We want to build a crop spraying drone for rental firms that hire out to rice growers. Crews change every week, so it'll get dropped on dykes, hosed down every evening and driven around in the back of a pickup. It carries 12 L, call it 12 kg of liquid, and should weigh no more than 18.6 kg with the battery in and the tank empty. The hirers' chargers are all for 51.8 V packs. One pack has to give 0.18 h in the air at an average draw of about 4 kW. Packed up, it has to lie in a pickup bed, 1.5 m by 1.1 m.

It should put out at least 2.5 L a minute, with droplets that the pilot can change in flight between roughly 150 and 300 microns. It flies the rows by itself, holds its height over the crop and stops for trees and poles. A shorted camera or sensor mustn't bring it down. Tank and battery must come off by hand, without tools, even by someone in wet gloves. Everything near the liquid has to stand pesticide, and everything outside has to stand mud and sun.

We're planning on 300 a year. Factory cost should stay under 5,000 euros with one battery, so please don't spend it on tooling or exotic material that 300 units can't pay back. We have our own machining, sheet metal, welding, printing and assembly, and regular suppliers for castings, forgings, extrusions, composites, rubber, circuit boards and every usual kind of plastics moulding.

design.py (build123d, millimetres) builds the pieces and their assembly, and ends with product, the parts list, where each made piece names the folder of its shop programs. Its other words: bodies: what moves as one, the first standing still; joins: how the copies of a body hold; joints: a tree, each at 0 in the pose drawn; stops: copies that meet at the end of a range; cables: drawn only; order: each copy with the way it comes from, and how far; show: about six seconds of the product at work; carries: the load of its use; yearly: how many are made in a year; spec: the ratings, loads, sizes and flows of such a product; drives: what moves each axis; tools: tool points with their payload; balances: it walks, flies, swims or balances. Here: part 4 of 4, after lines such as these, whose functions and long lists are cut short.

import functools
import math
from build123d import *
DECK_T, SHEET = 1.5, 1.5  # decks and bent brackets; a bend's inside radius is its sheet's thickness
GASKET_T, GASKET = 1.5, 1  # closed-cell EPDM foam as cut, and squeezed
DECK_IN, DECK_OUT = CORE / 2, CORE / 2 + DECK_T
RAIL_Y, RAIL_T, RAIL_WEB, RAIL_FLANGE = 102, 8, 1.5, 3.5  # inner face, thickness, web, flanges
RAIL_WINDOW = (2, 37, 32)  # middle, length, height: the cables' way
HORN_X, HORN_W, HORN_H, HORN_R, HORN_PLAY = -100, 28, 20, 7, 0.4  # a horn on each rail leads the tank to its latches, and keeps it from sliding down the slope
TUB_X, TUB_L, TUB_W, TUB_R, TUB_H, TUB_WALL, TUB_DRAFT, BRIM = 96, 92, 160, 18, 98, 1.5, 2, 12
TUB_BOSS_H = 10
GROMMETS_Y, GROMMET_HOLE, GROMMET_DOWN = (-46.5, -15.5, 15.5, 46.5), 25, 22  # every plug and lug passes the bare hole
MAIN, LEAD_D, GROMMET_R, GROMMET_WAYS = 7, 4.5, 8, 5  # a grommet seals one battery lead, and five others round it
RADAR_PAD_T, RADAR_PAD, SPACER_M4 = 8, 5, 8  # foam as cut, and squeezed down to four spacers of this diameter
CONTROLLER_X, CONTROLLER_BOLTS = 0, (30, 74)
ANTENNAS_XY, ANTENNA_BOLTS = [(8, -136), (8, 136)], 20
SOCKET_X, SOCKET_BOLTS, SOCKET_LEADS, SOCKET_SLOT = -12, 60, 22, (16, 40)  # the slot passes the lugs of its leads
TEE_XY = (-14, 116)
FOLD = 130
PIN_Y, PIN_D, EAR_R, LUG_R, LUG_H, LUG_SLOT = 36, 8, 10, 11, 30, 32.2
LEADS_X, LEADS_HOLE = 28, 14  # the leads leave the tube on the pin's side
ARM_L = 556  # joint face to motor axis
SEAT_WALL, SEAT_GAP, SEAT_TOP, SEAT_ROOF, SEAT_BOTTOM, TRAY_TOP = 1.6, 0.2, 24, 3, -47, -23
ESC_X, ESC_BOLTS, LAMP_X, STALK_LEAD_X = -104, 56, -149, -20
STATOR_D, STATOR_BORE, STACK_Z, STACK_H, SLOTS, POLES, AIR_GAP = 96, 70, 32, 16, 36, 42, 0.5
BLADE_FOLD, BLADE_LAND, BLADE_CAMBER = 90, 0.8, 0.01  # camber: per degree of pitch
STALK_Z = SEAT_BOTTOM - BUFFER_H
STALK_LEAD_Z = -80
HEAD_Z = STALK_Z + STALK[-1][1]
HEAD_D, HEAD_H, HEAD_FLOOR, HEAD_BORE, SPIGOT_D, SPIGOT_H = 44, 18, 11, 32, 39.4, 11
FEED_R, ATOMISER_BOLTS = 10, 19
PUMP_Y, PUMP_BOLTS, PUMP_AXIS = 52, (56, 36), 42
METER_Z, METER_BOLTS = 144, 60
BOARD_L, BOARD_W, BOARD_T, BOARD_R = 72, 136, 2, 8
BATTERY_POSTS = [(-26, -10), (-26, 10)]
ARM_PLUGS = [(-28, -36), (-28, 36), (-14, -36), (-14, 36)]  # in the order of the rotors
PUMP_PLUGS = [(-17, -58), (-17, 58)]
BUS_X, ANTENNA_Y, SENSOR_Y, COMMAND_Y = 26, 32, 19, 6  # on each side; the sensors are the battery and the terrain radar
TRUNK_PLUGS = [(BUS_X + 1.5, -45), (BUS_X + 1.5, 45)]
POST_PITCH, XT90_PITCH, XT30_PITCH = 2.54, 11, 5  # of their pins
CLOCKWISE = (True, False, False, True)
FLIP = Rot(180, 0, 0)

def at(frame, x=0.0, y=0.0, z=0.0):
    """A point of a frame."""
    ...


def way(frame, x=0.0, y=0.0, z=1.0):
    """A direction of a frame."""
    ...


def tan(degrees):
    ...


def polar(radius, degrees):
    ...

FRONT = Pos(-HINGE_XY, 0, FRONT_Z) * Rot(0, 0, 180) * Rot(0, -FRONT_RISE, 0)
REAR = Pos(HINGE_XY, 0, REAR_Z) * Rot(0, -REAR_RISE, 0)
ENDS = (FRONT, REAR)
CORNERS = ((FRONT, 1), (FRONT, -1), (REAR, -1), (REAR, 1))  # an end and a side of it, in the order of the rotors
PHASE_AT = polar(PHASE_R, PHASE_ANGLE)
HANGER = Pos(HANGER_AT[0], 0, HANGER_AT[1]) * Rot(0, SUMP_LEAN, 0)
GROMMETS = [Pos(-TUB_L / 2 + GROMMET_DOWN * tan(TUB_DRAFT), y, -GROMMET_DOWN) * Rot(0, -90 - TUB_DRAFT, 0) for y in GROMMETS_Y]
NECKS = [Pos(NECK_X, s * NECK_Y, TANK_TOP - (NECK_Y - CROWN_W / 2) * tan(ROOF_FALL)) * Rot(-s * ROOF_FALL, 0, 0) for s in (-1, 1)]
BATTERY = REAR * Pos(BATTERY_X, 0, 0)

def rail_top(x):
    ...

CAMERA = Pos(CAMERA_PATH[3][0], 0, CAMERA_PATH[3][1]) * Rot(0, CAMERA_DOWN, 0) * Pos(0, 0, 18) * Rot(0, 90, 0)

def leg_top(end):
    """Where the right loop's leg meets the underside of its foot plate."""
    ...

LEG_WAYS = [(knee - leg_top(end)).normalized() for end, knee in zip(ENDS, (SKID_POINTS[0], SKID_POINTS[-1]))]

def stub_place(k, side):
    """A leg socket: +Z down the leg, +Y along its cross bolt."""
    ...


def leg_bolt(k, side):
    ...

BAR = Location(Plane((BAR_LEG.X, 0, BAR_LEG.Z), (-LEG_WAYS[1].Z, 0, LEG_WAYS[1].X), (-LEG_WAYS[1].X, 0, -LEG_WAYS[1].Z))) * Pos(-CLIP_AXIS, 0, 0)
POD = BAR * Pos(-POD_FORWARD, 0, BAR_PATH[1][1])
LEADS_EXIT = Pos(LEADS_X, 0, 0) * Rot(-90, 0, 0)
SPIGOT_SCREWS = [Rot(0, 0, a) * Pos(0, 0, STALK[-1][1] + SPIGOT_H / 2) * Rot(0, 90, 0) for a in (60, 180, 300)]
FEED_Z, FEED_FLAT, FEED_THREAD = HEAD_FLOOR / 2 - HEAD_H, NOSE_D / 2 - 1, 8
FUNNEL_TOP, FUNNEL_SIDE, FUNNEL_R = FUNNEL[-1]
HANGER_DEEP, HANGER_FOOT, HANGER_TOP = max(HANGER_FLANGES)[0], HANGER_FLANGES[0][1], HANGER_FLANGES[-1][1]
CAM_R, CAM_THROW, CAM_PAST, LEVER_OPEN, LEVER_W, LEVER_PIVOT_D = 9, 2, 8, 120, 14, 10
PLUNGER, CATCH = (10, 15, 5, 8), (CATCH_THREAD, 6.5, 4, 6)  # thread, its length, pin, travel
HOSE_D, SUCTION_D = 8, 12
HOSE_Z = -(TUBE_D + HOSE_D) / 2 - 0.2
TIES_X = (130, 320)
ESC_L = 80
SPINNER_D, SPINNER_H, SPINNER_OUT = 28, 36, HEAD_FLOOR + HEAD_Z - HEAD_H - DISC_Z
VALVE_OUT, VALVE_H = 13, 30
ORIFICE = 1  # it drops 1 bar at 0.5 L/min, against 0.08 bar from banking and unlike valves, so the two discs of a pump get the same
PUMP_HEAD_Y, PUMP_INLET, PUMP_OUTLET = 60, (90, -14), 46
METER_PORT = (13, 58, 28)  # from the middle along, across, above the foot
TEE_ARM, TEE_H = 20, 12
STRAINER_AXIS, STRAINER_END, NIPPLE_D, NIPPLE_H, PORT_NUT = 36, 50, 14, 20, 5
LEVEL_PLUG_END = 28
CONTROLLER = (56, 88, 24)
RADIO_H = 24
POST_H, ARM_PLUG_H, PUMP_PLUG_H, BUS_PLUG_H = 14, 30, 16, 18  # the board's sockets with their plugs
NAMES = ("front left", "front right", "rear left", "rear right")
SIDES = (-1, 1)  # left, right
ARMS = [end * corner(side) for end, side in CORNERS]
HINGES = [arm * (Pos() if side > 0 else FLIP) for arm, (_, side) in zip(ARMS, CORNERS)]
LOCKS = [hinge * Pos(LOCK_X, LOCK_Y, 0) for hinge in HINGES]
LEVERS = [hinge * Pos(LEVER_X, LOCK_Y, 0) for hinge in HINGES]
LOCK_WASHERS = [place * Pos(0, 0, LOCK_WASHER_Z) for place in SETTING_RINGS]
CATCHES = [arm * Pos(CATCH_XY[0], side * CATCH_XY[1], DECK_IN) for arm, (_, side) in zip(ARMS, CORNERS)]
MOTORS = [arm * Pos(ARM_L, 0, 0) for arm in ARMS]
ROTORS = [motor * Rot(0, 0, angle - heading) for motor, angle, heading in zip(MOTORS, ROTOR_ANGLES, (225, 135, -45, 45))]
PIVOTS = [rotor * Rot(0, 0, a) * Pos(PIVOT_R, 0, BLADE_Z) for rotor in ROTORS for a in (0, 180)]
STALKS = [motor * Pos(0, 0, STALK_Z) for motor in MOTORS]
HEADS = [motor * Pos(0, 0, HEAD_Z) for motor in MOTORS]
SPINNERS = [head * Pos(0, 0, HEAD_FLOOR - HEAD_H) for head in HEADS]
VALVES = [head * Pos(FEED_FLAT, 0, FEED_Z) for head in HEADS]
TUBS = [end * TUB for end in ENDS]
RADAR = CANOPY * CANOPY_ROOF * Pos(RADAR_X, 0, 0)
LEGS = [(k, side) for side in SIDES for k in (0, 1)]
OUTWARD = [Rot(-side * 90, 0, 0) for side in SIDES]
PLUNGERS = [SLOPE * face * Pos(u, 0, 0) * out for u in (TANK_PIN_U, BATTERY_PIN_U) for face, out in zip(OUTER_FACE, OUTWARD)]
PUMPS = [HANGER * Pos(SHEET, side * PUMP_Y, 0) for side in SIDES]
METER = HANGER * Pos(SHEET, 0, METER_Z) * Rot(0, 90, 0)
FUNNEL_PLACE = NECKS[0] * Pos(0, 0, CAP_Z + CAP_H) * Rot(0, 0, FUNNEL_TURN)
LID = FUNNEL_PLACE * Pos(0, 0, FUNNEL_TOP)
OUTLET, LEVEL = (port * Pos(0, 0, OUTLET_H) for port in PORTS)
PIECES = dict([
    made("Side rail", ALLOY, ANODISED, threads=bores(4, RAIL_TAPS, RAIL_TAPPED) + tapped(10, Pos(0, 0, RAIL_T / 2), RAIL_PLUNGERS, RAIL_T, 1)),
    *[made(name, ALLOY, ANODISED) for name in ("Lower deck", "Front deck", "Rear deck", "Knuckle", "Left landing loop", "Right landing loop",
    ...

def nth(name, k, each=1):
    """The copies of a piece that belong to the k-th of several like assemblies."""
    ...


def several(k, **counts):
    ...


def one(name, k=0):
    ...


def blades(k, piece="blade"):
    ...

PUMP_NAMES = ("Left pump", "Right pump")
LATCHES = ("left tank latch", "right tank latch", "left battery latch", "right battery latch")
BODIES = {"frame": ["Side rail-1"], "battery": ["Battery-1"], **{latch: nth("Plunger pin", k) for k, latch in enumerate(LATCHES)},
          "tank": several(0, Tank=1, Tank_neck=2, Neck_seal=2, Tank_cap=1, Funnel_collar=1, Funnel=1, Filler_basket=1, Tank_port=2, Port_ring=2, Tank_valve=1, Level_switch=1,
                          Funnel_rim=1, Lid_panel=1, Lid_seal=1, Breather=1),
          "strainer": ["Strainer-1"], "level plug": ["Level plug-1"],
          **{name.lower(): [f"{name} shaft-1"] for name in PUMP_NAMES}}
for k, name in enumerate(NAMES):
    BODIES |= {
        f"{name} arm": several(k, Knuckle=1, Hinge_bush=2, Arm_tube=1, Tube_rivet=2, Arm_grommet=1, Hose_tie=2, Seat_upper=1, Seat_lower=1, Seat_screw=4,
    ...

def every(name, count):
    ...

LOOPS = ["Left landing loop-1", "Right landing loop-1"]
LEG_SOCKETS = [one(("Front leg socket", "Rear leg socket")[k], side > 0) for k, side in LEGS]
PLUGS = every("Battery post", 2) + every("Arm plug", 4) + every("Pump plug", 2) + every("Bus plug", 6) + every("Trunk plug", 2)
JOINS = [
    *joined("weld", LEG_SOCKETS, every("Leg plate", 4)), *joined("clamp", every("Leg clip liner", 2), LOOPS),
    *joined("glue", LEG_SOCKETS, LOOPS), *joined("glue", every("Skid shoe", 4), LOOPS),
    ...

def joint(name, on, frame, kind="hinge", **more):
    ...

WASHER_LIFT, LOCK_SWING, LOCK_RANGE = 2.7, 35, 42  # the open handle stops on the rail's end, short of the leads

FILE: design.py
def stowed(k, pointing):
    """Joint values with a rotor's blades folded side by side, pointing so many degrees off the arm toward its hinge pin, and the arm's lock and catch open."""
    name, side = NAMES[k], CORNERS[k][1]
    now = math.degrees(math.atan2(way(ROTORS[k], 0, 1, 0).dot(way(MOTORS[k], 0, 1, 0)), way(ROTORS[k], 0, 1, 0).dot(way(MOTORS[k], 1, 0, 0))))
    sense = -1 if CLOCKWISE[k] else 1
    turn = round(-now * sense) % 360 + side * pointing * sense
    return {f"{name} blade 1": BLADE_FOLD, f"{name} blade 2": -BLADE_FOLD, f"{name} rotor": turn,
            f"{name} lock lever": LEVER_OPEN, f"{name} lock washer": WASHER_LIFT, f"{name} lock bolt": LOCK_SWING, f"{name} fold catch": CATCH[3]}


# A rotor lifts 82 N at 2,100 rpm and 3.5 N m (37 A) with the tank full, 52 N at 1,700 rpm and 2.2 N m with it empty, and 150 N at most, at 2,800 rpm and 6.5 N m.
# With damp blades that is 2.7 kN on each root, and flutter begins above 4,000 rpm; the speed controllers keep it under 3,000.
# Its drive's speed is the motor's own, without the propeller.
JOINTS, STOPS, DRIVES = [], [], []
for k, name in enumerate(NAMES):
    first = stowed(k, -90) if k < 2 else stowed(k - 2, 0) | {f"{NAMES[k - 2]} fold": FOLD} | stowed(k, -165)  # the front arms fold first
    JOINTS += [
        # The cam lever holds the open arm; the catch holds the folded one on its heel.
        joint(f"{name} fold", "frame", HINGES[k] * Pos(0, PIN_Y, 0), moves=f"{name} arm", range=[0, FOLD], after=first, holds_by=[one("Setting ring", k), one("Knuckle", k)]),
        joint(f"{name} fold catch", "frame", CATCHES[k], "slide", range=[0, CATCH[3]], holds_by=[one("Fold catch pin", k), one("Fold catch body", k)]),
        joint(f"{name} lock bolt", "frame", LOCKS[k] * FLIP, range=[0, LOCK_RANGE], after={f"{name} lock lever": LEVER_OPEN, f"{name} lock washer": WASHER_LIFT},
              holds_by=[one("Setting ring", k), one("Knuckle", k)]),
        joint(f"{name} lock lever", f"{name} lock bolt", LEVERS[k] * FLIP, range=[0, LEVER_OPEN], holds_by=[one("Lock lever", k), one("Lock washer", k)]),
        joint(f"{name} lock washer", f"{name} lock bolt", LOCK_WASHERS[k], "slide", range=[0, WASHER_LIFT], after={f"{name} lock lever": LEVER_OPEN},
              holds_by=[one("Lock lever", k), one("Lock washer", k)]),
        joint(f"{name} rotor", f"{name} arm", ROTORS[k] * Pos(0, 0, STACK_Z) * (FLIP if CLOCKWISE[k] else Pos())),
        *[joint(f"{name} blade {n + 1}", f"{name} rotor", PIVOTS[2 * k + n], range=[-BLADE_FOLD, BLADE_FOLD],
                holds_by=[one("Friction washer", 4 * k + 2 * n + 1), one("Friction ring", 2 * k + n)]) for n in (0, 1)],
        joint(f"{name} disc", f"{name} arm", SPINNERS[k] * FLIP)]
    STOPS += [{"joint": f"{name} fold", "at": angle, "between": [one("Knuckle", k), one("Fork", k)]} for angle in (0, FOLD)]
    STOPS += [{"joint": f"{name} lock bolt", "at": LOCK_RANGE, "between": [one("Lock lever", k), one("Side rail", k % 2)]}]
    STOPS += [{"joint": f"{name} lock lever", "at": angle, "between": [one("Lock lever", k), one(other, k)]} for angle, other in ((0, "Knuckle"), (LEVER_OPEN, "Swing bolt"))]
    DRIVES += [{"joint": f"{name} rotor", "by": [one("Stator stack", k), one("Magnet ring", k)], "rated": 4.2, "peak": 6.5, "speed": 30000, "brake": False},
               {"joint": f"{name} disc", "by": [one("Atomiser motor", k), one("Atomiser rotor", k)], "rated": 0.035, "peak": 0.1, "speed": 82500, "brake": False}]
for name, place in zip(PUMP_NAMES, PUMPS):
    JOINTS.append(joint(name.lower(), "frame", place * Pos(PUMP_AXIS, 0, 0) * Rot(-90, 0, 0)))
    DRIVES.append({"joint": name.lower(), "by": [f"{name}-1", f"{name} shaft-1"], "rated": 0.17, "peak": 0.25, "speed": 21000, "brake": False})
JOINTS += [joint(latch, "frame", place, "slide", range=[0, PLUNGER[3]], holds_by=[one("Plunger pin", k), one("Plunger body", k)]) for k, (latch, place) in enumerate(zip(LATCHES, PLUNGERS))]
JOINTS += [
    joint("battery", "frame", BATTERY, "slide", range=[0, 220], comes_out=True, after={latch: PLUNGER[3] for latch in LATCHES[2:]}, holds_by=["Plunger pin-3", "Battery-1"]),
    joint("tank", "frame", Pos(HORN_X, 0, rail_top(HORN_X)), "slide", range=[0, 340], comes_out=True, after={latch: PLUNGER[3] for latch in LATCHES[:2]}, holds_by=["Plunger pin-1", "Tank-1"]),
    # These two stay with the frame's hoses and lead when the tank is lifted out.
    joint("strainer", "tank", OUTLET, "slide", range=[0, NIPPLE_H], loose=True, holds_by=["Strainer-1", "Tank valve-1"]),
    joint("level plug", "tank", LEVEL, "slide", range=[0, 12], loose=True, holds_by=["Level plug-1", "Level switch-1"])]


def on(body, frame, *points):
    return [(body, at(frame, *point)) for point in points]


def lead(d, finish, route):
    """A cable or hose along the straight runs of a route, with each corner rounded."""
    spots = [point for _, point in route]
    runs = [b - a for a, b in zip(spots, spots[1:])]
    needs = [0, *[3.3 * d * tan(a.get_angle(b) / 2) for a, b in zip(runs, runs[1:])], 0]
    room = [run.length / max(a + b, 1e-6) for run, a, b in zip(runs, needs, needs[1:])]
    through = [[route[0][0], spots[0], runs[0].normalized()]]
    for n in range(1, len(runs)):
        back = needs[n] * min(0.98 * room[n - 1], 0.98 * room[n], 1.6)
        ways = [runs[n - 1].normalized(), runs[n].normalized()]
        through += [[route[n][0], spots[n] + way_ * step, way_] for way_, step in zip(ways, (-back, back))] if back > 2 else [[route[n][0], spots[n], (ways[0] + ways[1]).normalized()]]
    return {"d": d, "finish": finish, "through": [*through, [route[-1][0], spots[-1], runs[-1].normalized()]]}


def framed(*points):
    return on("frame", Pos(), *points)


def mirrored(side, *points):
    return [(x, side * y, z) for x, y, z in points]


def grommet_way(side, outer, n=None):
    """(y, z) of a grommet's n-th way, counted from the top outward, or of its middle one."""
    z, y = (0, 0) if n is None else polar(GROMMET_R, 360 * n / GROMMET_WAYS)
    return side * (GROMMETS_Y[2 + outer] + y), z


def into_tub(end, way_, *inside):
    """From the box between the decks through the cross web and a grommet, and on inside the tub."""
    return on("frame", end, (12, *way_), (TUB_X - TUB_L / 2 + 8, *way_), *inside)


def through_rail(end, side, x, z):
    """Through the rail's window, x from its middle."""
    return on("frame", end * Pos(RAIL_WINDOW[0], 0, 0), (x - 4, side * (RAIL_Y + 24), z), (x, side * (RAIL_Y - 10), z))


def onto_plug(x, y, height, z=0.0):
    return (TUB_X + x, y, z), (TUB_X + x, y, DECK_IN - GASKET + TUB_WALL - TUB_H + TUB_BOSS_H + BOARD_T + height)


def to_board(way_, plug, height):
    return into_tub(REAR, way_, *onto_plug(*plug, height, way_[1]))


def along_arm(k, n):
    """An arm's n-th lead: from the speed controller round the tube's end, out through the barrel, and under the hinge pin. It crosses the pin's axis, so folding takes no length."""
    arm, side, (x, z) = f"{NAMES[k]} arm", CORNERS[k][1], polar(2.65, 120 * n)
    y, beside = side * (x - 5), side * (PIN_Y + 4.6 * (1, -1, 0)[n])
    past = ((-5.6, -32), (0, -25.5), (5.6, -32))[n]  # round the buffer's stud
    return (on(arm, MOTORS[k], (ESC_X + ESC_L / 2, past[0], -31), (-25, *past), (33, *past), (33, y, z))
            + on(arm, ARMS[k], (ARM_L - 20, y, z), (LEADS_X + x, y, z), (LEADS_X + x, beside + side * 8, z), (LEADS_X - 6, beside, -33))
            + on("frame", ARMS[k], (-40, beside, -33)))


def up_to_rail(k, n, x, z):
    """An arm's n-th lead, on from its hinge and through the rail's window."""
    end, side = CORNERS[k]
    return on("frame", end, (-72 + 4.6 * n, side * 160, z)) + through_rail(end, side, x, z)


def along_side(side, drop, out):
    """The harness that hangs along a side, from the front hinge to the rear rail window."""
    return framed(*mirrored(side, (-112, 140 + out, 376 + drop), (-10, 146 + out, 392 + drop), (88, 146 + out, 434 + drop), (150, 136 + out, 492 + drop)))


THIN = 3  # the leads that enter a tub are all sheathed to fit its grommets; 4 mm2 to the arms, 16 mm2 from the battery
ORANGE, DARK, RED, GREY, CLEAR_HOSE = "#e07a28 rubber", "black rubber", "red rubber", "dark grey rubber", "#4d7a62 plastic"
CONTROLLER_FACE = (CONTROLLER_X + CONTROLLER[0] / 2 + 2, DECK_OUT + 12)
CONTROLLER_TOP = DECK_OUT + CONTROLLER[2]


def to_controller(way_, socket_y, x=74):
    return into_tub(FRONT, way_, (x, *way_), (x, socket_y, CONTROLLER_FACE[1]), (CONTROLLER_FACE[0], socket_y, CONTROLLER_FACE[1]))


# Supply: the battery gives 51.8 V (58.8 V full), 80 A in a loaded hover and 220 A at most, through its socket and two 16 mm2 leads to the power board.
#   51.8 V: four speed controllers (20 A hovering, 55 A at most each) by 4 mm2 pairs and XT90 plugs; two pumps (1.5 A each, fused at 5 A) by XT30 plugs.
#   12 V 1 A, four times, each from its own fused 100 V converter. A trunk along each side of the frame carries two of these rails. No 12 V crosses a hinge.
#     Two flight rails feed only the flight controller's two inputs; either one carries it and the radio (7 W).
#     The left sensor rail feeds camera, flow meter and level switch (9 W), the right one the obstacle radar (6 W), through the controller's fused sockets;
#     each also feeds its antenna (1 W), and the right one the terrain radar (4 W), through a resettable fuse on the board.
#   CAN: the left trunk commands the rear speed controllers, looped through each; the right one reads antennas, terrain radar and battery. Each ends in 120 ohms on the board.
# Each speed controller drives its rotor by three phase leads, and its atomiser motor and lamp by one lead each; its commands come by CAN. The flow meter sets the pumps' speed.
# There are no encoders or brakes. The remote's stop disarms all drives through the radio and the flight controller; the battery's own switch cuts the supply.
# Leads wear a braided sleeve where they cross a hinge or a rail, which is left out
CABLES = []
for k, (end, side) in enumerate(CORNERS):
    arm, world_side, esc_end = f"{NAMES[k]} arm", SIDES[k % 2], ESC_X + ESC_L / 2
    for n, (finish, pole) in enumerate(((ORANGE, 1), (DARK, -1))):
        x, y = ARM_PLUGS[k]
        way_ = grommet_way(world_side, 1, (1, 2, 4, 3)[n + 2 * (end is REAR)])
        crossing = along_side(world_side, 0, 2.5 * pole) + through_rail(REAR, world_side, 5, way_[1]) if end is FRONT else up_to_rail(k, n, 0, way_[1])
        CABLES.append(lead(LEAD_D, finish, along_arm(k, n) + crossing + to_board(way_, (x, y + pole * XT90_PITCH / 2), ARM_PLUG_H)))
    way_ = grommet_way(side, end is FRONT, 2)
    CABLES.append(lead(LEAD_D, GREY, along_arm(k, 2) + up_to_rail(k, 2, -5, way_[1])
                       + (to_controller(way_, side * 35) if end is FRONT else to_board(way_, (BUS_X, side * COMMAND_Y), BUS_PLUG_H))))
    for n, finish in enumerate((RED, DARK, "blue rubber")):
        dx, dy = polar(2.65, 120 * n)
        CABLES.append(lead(LEAD_D, finish, on(arm, MOTORS[k], (esc_end, 4.8 * n, -41), (-36, 4.8 * n, -41), (PHASE_AT[0] + dx, PHASE_AT[1] + dy, -22), (PHASE_AT[0] + dx, PHASE_AT[1] + dy, STACK_Z - 3.5))))
    CABLES += [
        lead(THIN, DARK, on(arm, MOTORS[k], (esc_end, -5, -33), (STALK_LEAD_X, 0, -33), (STALK_LEAD_X, 0, -62), (-28, 0, -110), (-28, 0, STALK_Z + STALK_LEAD_Z),
                            (0, 0, STALK_Z + STALK_LEAD_Z), (0, 0, HEAD_Z + HEAD_FLOOR - HEAD_H + SPINNER_H))),
        lead(1.5, DARK, on(arm, MOTORS[k], (ESC_X - ESC_L / 2, 0, -30), (LAMP_X, 0, -30), (LAMP_X, 0, SEAT_BOTTOM + 9)))]
    tee = (TEE_XY[0], TEE_XY[1] + side * TEE_ARM, -DECK_OUT - TEE_H)
    start = [tee, (TEE_XY[0], 150, -39)] if side > 0 else [tee, (TEE_XY[0], 60, -39), (-20, -20, -40), (-20, -130, -40)]
    CABLES.append(lead(HOSE_D, CLEAR_HOSE, on("frame", end, *start, (-58, side * 172, -42)) + on("frame", ARMS[k], (0, side * (PIN_Y + 8), -42))
                       + on(arm, ARMS[k], (75, 0, -34), (TIES_X[0] - 20, 0, HOSE_Z), (TIES_X[1] + 20, 0, HOSE_Z))
                       + on(arm, MOTORS[k], (-185, side * 35, -28), (-110, side * 37, -38), (-66, side * 35, -54), (6, side * 26, -54), (26, side * 8, -105), (40, 0, -170), (FEED_FLAT + VALVE_OUT, 0, -222),
                            (FEED_FLAT + VALVE_OUT, 0, HEAD_Z + FEED_Z + VALVE_H))))

HOSE_OUT = HANGER_DEEP + 16  # the delivery hoses pass over the hanger's flanges
for n, side in enumerate(SIDES):
    pump_y, port_x, (x, y) = side * (PUMP_Y + PUMP_HEAD_Y), SHEET + METER_PORT[2], ANTENNAS_XY[n]
    onward = framed((-90, -124, 392) if side < 0 else (110, 124, 462)) + on("frame", ENDS[n], (TEE_XY[0] - 50, TEE_XY[1], -DECK_OUT - TEE_H), (TEE_XY[0] - TEE_ARM, TEE_XY[1], -DECK_OUT - TEE_H))
    loop_y = PUMP_Y + PUMP_INLET[0] + 3.5 * SUCTION_D
    main_way, pump_way, antenna_way, trunk_way = grommet_way(side, 0), grommet_way(side, 0, 3), grommet_way(side, 0, 0), grommet_way(side, 1, 0)
    CABLES += [
        lead(MAIN, (DARK, RED)[n], on("frame", REAR, (SOCKET_X, side * SOCKET_LEADS / 2, DECK_OUT), (SOCKET_X, side * SOCKET_LEADS / 2, 0), (20, *main_way), (TUB_X - TUB_L / 2 + 4, *main_way),
                                      (TUB_X + BATTERY_POSTS[n][0] + 6, *main_way), onto_plug(*BATTERY_POSTS[n], POST_H)[1])),
        lead(LEAD_D, DARK, on("frame", PUMPS[n], (PUMP_AXIS + 8, -side * 20, 24), (PUMP_AXIS + 8, -side * 20, 60)) + framed((46, side * 112, 343), (78, side * 124, 430), (150, side * 128, 492))
             + through_rail(REAR, side, -10, pump_way[1]) + to_board(pump_way, PUMP_PLUGS[n], PUMP_PLUG_H)),
        lead(THIN, DARK, on("frame", METER, (25, side * (PUMP_Y - 20), PUMP_AXIS - 12)) + on("frame", PUMPS[n], (PUMP_AXIS - 8, -side * 20, 24))),
        lead(SUCTION_D, CLEAR_HOSE, on("strainer", OUTLET, (0, -side * STRAINER_END, STRAINER_AXIS), (0, -side * loop_y, STRAINER_AXIS))
             + on("frame", HANGER, (SHEET + PUMP_AXIS, side * loop_y, PUMP_INLET[1]), (SHEET + PUMP_AXIS, side * (PUMP_Y + PUMP_INLET[0]), PUMP_INLET[1]))),
        lead(HOSE_D, CLEAR_HOSE, on("frame", HANGER, (SHEET + PUMP_AXIS, pump_y, PUMP_OUTLET), (HOSE_OUT - 4, pump_y, METER_Z - METER_PORT[0]), (port_x, side * METER_PORT[1], METER_Z - METER_PORT[0]))),
        lead(HOSE_D, CLEAR_HOSE, on("frame", HANGER, (port_x, side * METER_PORT[1], METER_Z + METER_PORT[0]), (HOSE_OUT, side * 100, METER_Z + METER_PORT[0]),
                                    (HOSE_OUT, side * 146, METER_Z + METER_PORT[0])) + onward),
        lead(LEAD_D, DARK, to_controller(grommet_way(-side, 1, 0), -side * 21)[::-1] + through_rail(FRONT, -side, -5, trunk_way[1])[::-1] + on("frame", FRONT, (-62, -side * 132, 0))
             + along_side(side, 8, -6) + through_rail(REAR, side, -5, trunk_way[1]) + to_board(trunk_way, TRUNK_PLUGS[n], BUS_PLUG_H)),
        lead(LEAD_D, DARK, on("frame", REAR, (x, y, DECK_OUT), (x, y, antenna_way[1]), (-4, side * 80, antenna_way[1])) + to_board(antenna_way, (BUS_X, side * ANTENNA_Y), BUS_PLUG_H))]

DATA_WAY, RADAR_WAY = (grommet_way(side, 0, 4) for side in SIDES)
CABLES += [
    lead(LEAD_D, DARK, on("frame", REAR, (SOCKET_X, 0, DECK_OUT), (SOCKET_X, 0, DATA_WAY[1])) + to_board(DATA_WAY, (BUS_X, -SENSOR_Y), BUS_PLUG_H)),
    lead(LEAD_D, DARK, on("frame", POD, (-16, 30, -6), (-34, 30, -6), (-34, 185, -6)) + [("frame", leg_top(REAR) + LEG_WAYS[1] * down - Vector(0, off, 0)) for down, off in ((215, 14), (75, 15), (40, 30))]
         + on("frame", REAR, (-50, 132, -24), (-42, 128, RADAR_WAY[1])) + through_rail(REAR, 1, -10, RADAR_WAY[1]) + to_board(RADAR_WAY, (BUS_X, SENSOR_Y), BUS_PLUG_H)),
    lead(LEAD_D, DARK, on("frame", METER, (-25, 0, 26), (-44, 0, 26)) + on("frame", HANGER, (HOSE_OUT - 4, 60, 180), (HOSE_OUT - 4, 120, 176)) + framed((-120, 112, 400))
         + on("frame", FRONT, (-6, -62, -48), (-6, -62, grommet_way(-1, 0, 1)[1])) + to_controller(grommet_way(-1, 0, 1), -14)),
    lead(LEAD_D, DARK, on("level plug", LEVEL, (0, 0, LEVEL_PLUG_END), (0, 0, LEVEL_PLUG_END + 24)) + framed((-160, 44, 222))
         + on("frame", FRONT, (-6, -44, -50), (-6, -44, grommet_way(-1, 0, 3)[1])) + to_controller(grommet_way(-1, 0, 3), -7)),
    lead(LEAD_D, DARK, on("frame", FRONT * CAMERA, (0, 32, 0), (0, 32, -20)) + on("frame", FRONT, (-4, 40, -50), (-4, 40, grommet_way(1, 0, 1)[1]))
         + into_tub(FRONT, grommet_way(1, 0, 1), *onto_plug(-10, 36, RADIO_H - 5 - BOARD_T))),
    lead(THIN, DARK, on("frame", FRONT, (CONTROLLER_FACE[0], 7, CONTROLLER_FACE[1]), (100, 7, CONTROLLER_FACE[1]), *onto_plug(4, -40, RADIO_H - 5 - BOARD_T, -20))),
    lead(THIN, DARK, on("frame", RADAR, (0, 0, RADAR_PAD), (0, 0, -22)) + on("frame", FRONT, (10, 0, CONTROLLER_TOP + 13), (10, 0, CONTROLLER_TOP)))]


def put(copies, frame=None, direction=(0, 0, 1), travel=40):
    """A step: the copies come in from a direction of the frame."""
    copies = [copies] if isinstance(copies, str) else copies
    return {"put": copies} if frame is None else {"put": copies, "from": way(frame, *direction), "travel": travel}


def aside(name, steps, frame, direction=(0, 0, 1), travel=40):
    """A group that is built aside, and the step that brings it in."""
    return [{"group": name, "steps": steps}, put("@" + name, frame, direction, travel)]


UP, DOWN, OUT, BACK, WORLD = (0, 0, 1), (0, 0, -1), (1, 0, 0), (-1, 0, 0), Pos()


def motor_steps(k):
    m, rings = MOTORS[k], list(zip(nth("Bearing outer ring", k, 2), nth("Bearing inner ring", k, 2)))
    bell_steps = [put(nth("Bell", k)), put(nth("Motor shaft", k), m, UP, 50), put(nth("Magnet ring", k), m, DOWN), put(nth("Bell spacer", k), m, DOWN)]
    return [put(nth("Motor base", k)), put(list(rings[0]), m, DOWN), put(nth("Bearing spacer", k), m), put(nth("Wave washer", k), m), put(list(rings[1]), m),
            put(several(k, Stator_stack=1, Stator_windings=1), m), *aside(f"{NAMES[k]} bell", bell_steps, m), put(nth("Shaft retainer", k), m, DOWN), put(nth("Retainer screw", k), m, DOWN)]


def atomiser_steps(k):
    m = MOTORS[k]
    head_steps = [put(nth("Atomiser head", k)), put(several(k, Atomiser_motor=1, Atomiser_rotor=1), m, UP, 70), put(nth("Atomiser screw", k, 2), m, DOWN),
                  put(nth("Drip valve", k), m, OUT), put(nth("Disc", k), m, DOWN), put(nth("Disc nut", k), m, DOWN)]
    return [put(nth("Stalk", k), m, DOWN), *[put(nth(name, k), m, DOWN, 200) for name in ("Stalk washer", "Stalk screw")],
            *aside(f"{NAMES[k]} head", head_steps, m, DOWN), *[put(copy, STALKS[k] * seat) for copy, seat in zip(nth("Head screw", k, 3), SPIGOT_SCREWS)]]


def arm_steps(k):
    m, bushes, rivets = MOTORS[k], nth("Hinge bush", k, 2), nth("Tube rivet", k, 2)
    upper = [put(nth("Seat upper", k)), put(nth("Motor sleeve", k, 4), m), *aside(f"{NAMES[k]} motor", motor_steps(k), m), put(nth("Motor washer", k, 4), m, DOWN), put(nth("Motor screw", k, 4), m, DOWN)]
    lower = [put(nth("Seat lower", k)), put(nth("Speed controller", k), m, UP, 50), put(nth("Speed controller screw", k, 2), m, DOWN), put(nth("Lamp", k), m, DOWN),
             put(several(k, Buffer_stud=1, Buffer_rubber=1, Buffer_socket=1), m, DOWN), put(nth("Buffer nut", k), m, UP, 50)]
    return [put(nth("Knuckle", k)), put(bushes[0], m), put(bushes[1], m, DOWN), put(nth("Arm tube", k), m, OUT, 60), put(rivets[0], m), put(rivets[1], m, DOWN),
            put(nth("Arm grommet", k), HINGES[k] * LEADS_EXIT), *aside(f"{NAMES[k]} upper seat", upper, m), *aside(f"{NAMES[k]} lower seat", lower, m, DOWN),
            put(nth("Seat screw", k, 4), m, DOWN, 200), *atomiser_steps(k), {"put": nth("Hose tie", k, 2), "in_place": "tied"}]


def propeller_steps(k):
    m, plates, washers = MOTORS[k], nth("Hub plate", k, 2), nth("Friction washer", k, 4)
    moulded = [step for core, skin in zip(blades(k, "spar"), blades(k)) for step in aside(skin.lower(), [put(core), put(skin, m)], m)]
    return [put(plates[0]), put(several(k, Pivot_sleeve=2, Hub_spacer=4), m), put(washers[::2], m), *moulded,
            put(nth("Friction ring", k, 2), m), put(washers[1::2], m), put(plates[1], m), put(nth("Pivot bolt", k, 2), m), put(nth("Pivot nut", k, 2), m, DOWN)]


def loop_steps(n):
    steps = [put(LOOPS[n]), {"put": nth("Skid shoe", n, 2), "along": LOOPS[n]}, put(several(n, Leg_clip=1, Leg_clip_liner=1), stub_place(1, SIDES[n]), DOWN, 300)]
    for k in (0, 1):
        leg = 2 * n + k
        steps += [*aside(f"leg socket {leg + 1}", [put(nth("Leg plate", leg)), put(LEG_SOCKETS[leg], stub_place(*LEGS[leg]))], stub_place(*LEGS[leg]), DOWN, 50),
                  put(nth("Leg bolt", leg), leg_bolt(*LEGS[leg])), put(nth("Leg nut", leg), leg_bolt(*LEGS[leg]), DOWN)]
    return steps


def tub_steps(k, contents):
    return [put(nth("Tub", k)), put(nth("Tub insert", k, 4), ENDS[k], UP, 100), put(nth("Grommet", k, 4), TUBS[k] * GROMMETS[0]), *contents,
            put(nth("Board screw", k, 4), ENDS[k], UP, 100), put(nth("Tub gasket", k), ENDS[k])]


ORDER = [put("Side rail-1")]
for k, end in enumerate(ENDS):
    webbed = [put(nth("Lower deck", k)), put(several(k, Cross_web=1, Inner_web=1), end), put(several(k, Web_rivet=6, Inner_web_rivet=8), end, DOWN)]
    ORDER += [*aside(f"lower deck {k + 1}", webbed, Rot(45, 0, 0), DOWN, 60), put(several(2 * k, Tab_rivet=2, Inner_tab_rivet=2), OUTWARD[0])]
ORDER += [put("Side rail-2", Rot(-45, 0, 0), UP, 60)]
for k, end in enumerate(ENDS):
    ORDER += [put(several(2 * k + 1, Tab_rivet=2, Inner_tab_rivet=2), OUTWARD[1]),
              put(nth("Deck screw", k, 4), end, DOWN), put(nth("Hose tee", k), end, DOWN), put(nth("Tee screw", k), end, UP, 60)]
ORDER += [put("Camera bracket-1", FRONT, DOWN), put(every("Bracket screw", 2), FRONT, DOWN), put(every("Bracket nut", 2), FRONT, UP, 60)]
for k, name in enumerate(NAMES):
    ORDER += aside(f"{name} fork", [put(nth("Fork", k)), put(nth("Swing bolt", k), HINGES[k], (0, -1, 0)), put(nth("Lock dowel", k), HINGES[k])], ARMS[k])
ORDER += [
    *aside("front deck", [put("Front deck-1"), put(every("Canopy nut", 7), FRONT, DOWN), put(every("Tub stud", 8), FRONT),
                          put("Flight controller-1", FRONT), put(every("Controller screw", 4), FRONT, DOWN)], FRONT),
    *aside("rear deck", [put("Rear deck-1"), put(nth("Tub stud", 4, 2), REAR), put(["Battery socket-1", *every("Antenna", 2)], REAR),
                         put(every("Socket screw", 2) + every("Antenna screw", 4), REAR, DOWN)], REAR),
    *[put(several(2 + k, Web_rivet=6, Inner_web_rivet=8), end) for k, end in enumerate(ENDS)], put(nth("Deck screw", 2, 4), FRONT), put(nth("Deck screw", 3, 4), REAR),
    *aside("left loop", loop_steps(0), WORLD, DOWN), *aside("right loop", loop_steps(1), WORLD, DOWN),
    put(nth("Corner bolt", 0, 8), FRONT, UP, 65), put(nth("Corner bolt", 1, 8), REAR, UP, 65),
    *aside("nose tub", tub_steps(0, [put("Radio-1", FRONT, UP, 100)]), FRONT, DOWN, 110), put(every("Tub nut", 8), FRONT, DOWN),
    *aside("tail tub", tub_steps(1, aside("power board", [put("Power board-1"), put(PLUGS, REAR)], REAR, UP, 100)), REAR, DOWN, 110),
    put(nth("Tub nut", 7, 2), REAR, DOWN), put("Camera-1", FRONT * CAMERA), put(every("Camera screw", 2), FRONT * CAMERA, DOWN),
    *aside("terrain radar", [put("Radar bar-1"), put("Terrain radar-1", BAR, DOWN), put(every("Terrain radar screw", 4), BAR)], BAR, BACK),
    put(every("Clip screw", 2), BAR, OUT), put(every("Clip nut", 2), BAR, BACK),
    *aside("pumps", [put("Pump hanger-1"), put(nth("Rail nut", 4, 2), WORLD, (0, 1, 0)), put(nth("Rail nut", 5, 2), WORLD, (0, -1, 0)),
                     *[put([f"{name}-1", f"{name} shaft-1"], HANGER, OUT) for name in PUMP_NAMES], put("Flow meter-1", HANGER, OUT), put(every("Pump screw", 10), HANGER, BACK)], WORLD, DOWN, 80)]
for n, (side, guide) in enumerate(zip(SIDES, ("Left battery guide-1", "Right battery guide-1"))):
    ORDER += [*aside(f"battery guide {n + 1}", [put(guide), put(nth("Rail nut", n, 4), WORLD, (0, -side, 0))], REAR, UP, 110),
              put(nth("Rail screw", n, 4) + nth("Rail screw", 4 + n, 2), WORLD, (0, side, 0))]
for k, name in enumerate(NAMES):
    ORDER += [*aside(f"{name} arm", arm_steps(k), ARMS[k], OUT), put(nth("Hinge pin", k), ARMS[k], UP, 60), put(nth("Pin clip", k), ARMS[k], BACK, 15),
              put(several(k, Setting_ring=1, Lock_washer=1, Lock_lever=1, Lever_pivot=1), ARMS[k], OUT, 50), put(several(k, Fold_catch_body=1, Fold_catch_pin=1), ARMS[k])]
# All leads are plugged in, and the grommets closed round them, before the covers go on.
ORDER += [put("Tub gasket-3", REAR), put("Tail cover-1", REAR), put(every("Tail tub bolt", 6), REAR), put(nth("Tub nut", 1, 8)[:6], REAR, DOWN, 120), put("Canopy gasket-1", FRONT),
          *aside("canopy", [put("Canopy-1"), put("Radar pad-1", RADAR), put(every("Radar spacer", 4), RADAR), put("Obstacle radar-1", RADAR), put(every("Radar washer", 4), RADAR, DOWN, 70),
                            put(every("Radar screw", 4), RADAR, DOWN, 80)], FRONT), put(every("Canopy screw", 7), FRONT)]
TANK_STEPS = [put("Tank-1"), *[put(nth("Tank neck", n), NECKS[n]) for n in (0, 1)], put(every("Tank port", 2), OUTLET),
              put(every("Port ring", 2), OUTLET), put(["Tank valve-1", "Strainer-1"], OUTLET), put(["Level switch-1", "Level plug-1"], LEVEL, UP, 70),
              *[put(nth("Neck seal", n), NECKS[n]) for n in (0, 1)], put("Tank cap-1", NECKS[1]),
              *aside("funnel", [put("Funnel-1"), put("Funnel collar-1", LID, DOWN)], LID), put("Filler basket-1", LID, UP, 250),
              *aside("lid", [put("Funnel rim-1"), put("Lid panel-1", LID, DOWN), put("Breather-1", LID), put("Lid seal-1", LID, DOWN)], LID)]
ORDER += [*aside("tank", TANK_STEPS, WORLD, UP, 380), put("Battery-1", REAR, UP, 220), *[put(several(k, Plunger_body=1, Plunger_pin=1), place) for k, place in enumerate(PLUNGERS)]]
for k, name in enumerate(NAMES):
    ORDER += [*aside(f"{name} propeller", propeller_steps(k), MOTORS[k]), put(nth("Hub screw", k, 4), MOTORS[k])]


def spinning(rotors, spray):
    return {**{f"{name} rotor": rotors for name in NAMES}, **{f"{name} disc": 2 * spray for name in NAMES}, **{name.lower(): spray for name in PUMP_NAMES}}


def stowing(word, front=-90, turns=0):
    """The stowed values of the joints of one kind."""
    return {key: value + 360 * turns for k in range(4) for key, value in stowed(k, front if k < 2 else -165).items() if word in key}


def folding(names):
    return {f"{name} fold": FOLD for name in names}


product = {
    "name": "Quadcopter crop sprayer, 12 L",
    "yearly": 300,
    "pieces": PIECES,
    "bodies": BODIES,
    "joins": JOINS,
    "joints": JOINTS,
    "stops": STOPS,
    "drives": DRIVES,
    "tools": [{"on": "Tank-1", "at": [-50, 0, 470], "payload_kg": 12}],
    "carries": [{"on": ["Tank-1"], "newtons": 120}],
    "balances": True,
    "cables": CABLES,
    "order": ORDER,
    "show": [{"move": spinning(720, 0), "seconds": 1}, {"move": spinning(3600, 2160), "seconds": 2.5, "steady": True},
             {"move": stowing("rotor", turns=11), "seconds": 1},
             {"move": stowing("blade") | stowing("lever") | stowing("catch"), "seconds": 0.5}, {"move": stowing("washer"), "seconds": 0.1}, {"move": stowing("bolt"), "seconds": 0.3},
             {"move": folding(NAMES[:2]), "seconds": 0.7}, {"move": stowing("rotor", 0, 11), "seconds": 0.3}, {"move": folding(NAMES[2:]), "seconds": 0.7},
             {"move": dict.fromkeys(stowing("catch"), 0), "seconds": 0.2}],
    "spec": {"grams": 18600,
             "volts": 51.8, "watts": 4000, "run_hours": 0.18,
             "loads": [{"on": "Bell-1", "newtons": 170, "way": [0, 0, 1]},  # the most that this motor is sold to lift
                       {"in": "Tank-1", "bar": 0.05}, {"in": "Tank cap-1", "bar": 0.05}],  # the breather in the lid opens at this pressure
             "flows": [{"of": "water", "bar": 0.05, "in": at(FUNNEL_PLACE, z=FUNNEL_TOP - 20), "out": at(OUTLET, 0, STRAINER_END - 3, STRAINER_AXIS), "bore": 6},
                       {"of": "water", "bar": 1, "in": at(VALVES[0], VALVE_OUT, 0, VALVE_H - 2), "out": at(HEADS[0], FEED_R, 0, 1 - HEAD_H), "bore": ORIFICE}]},
}
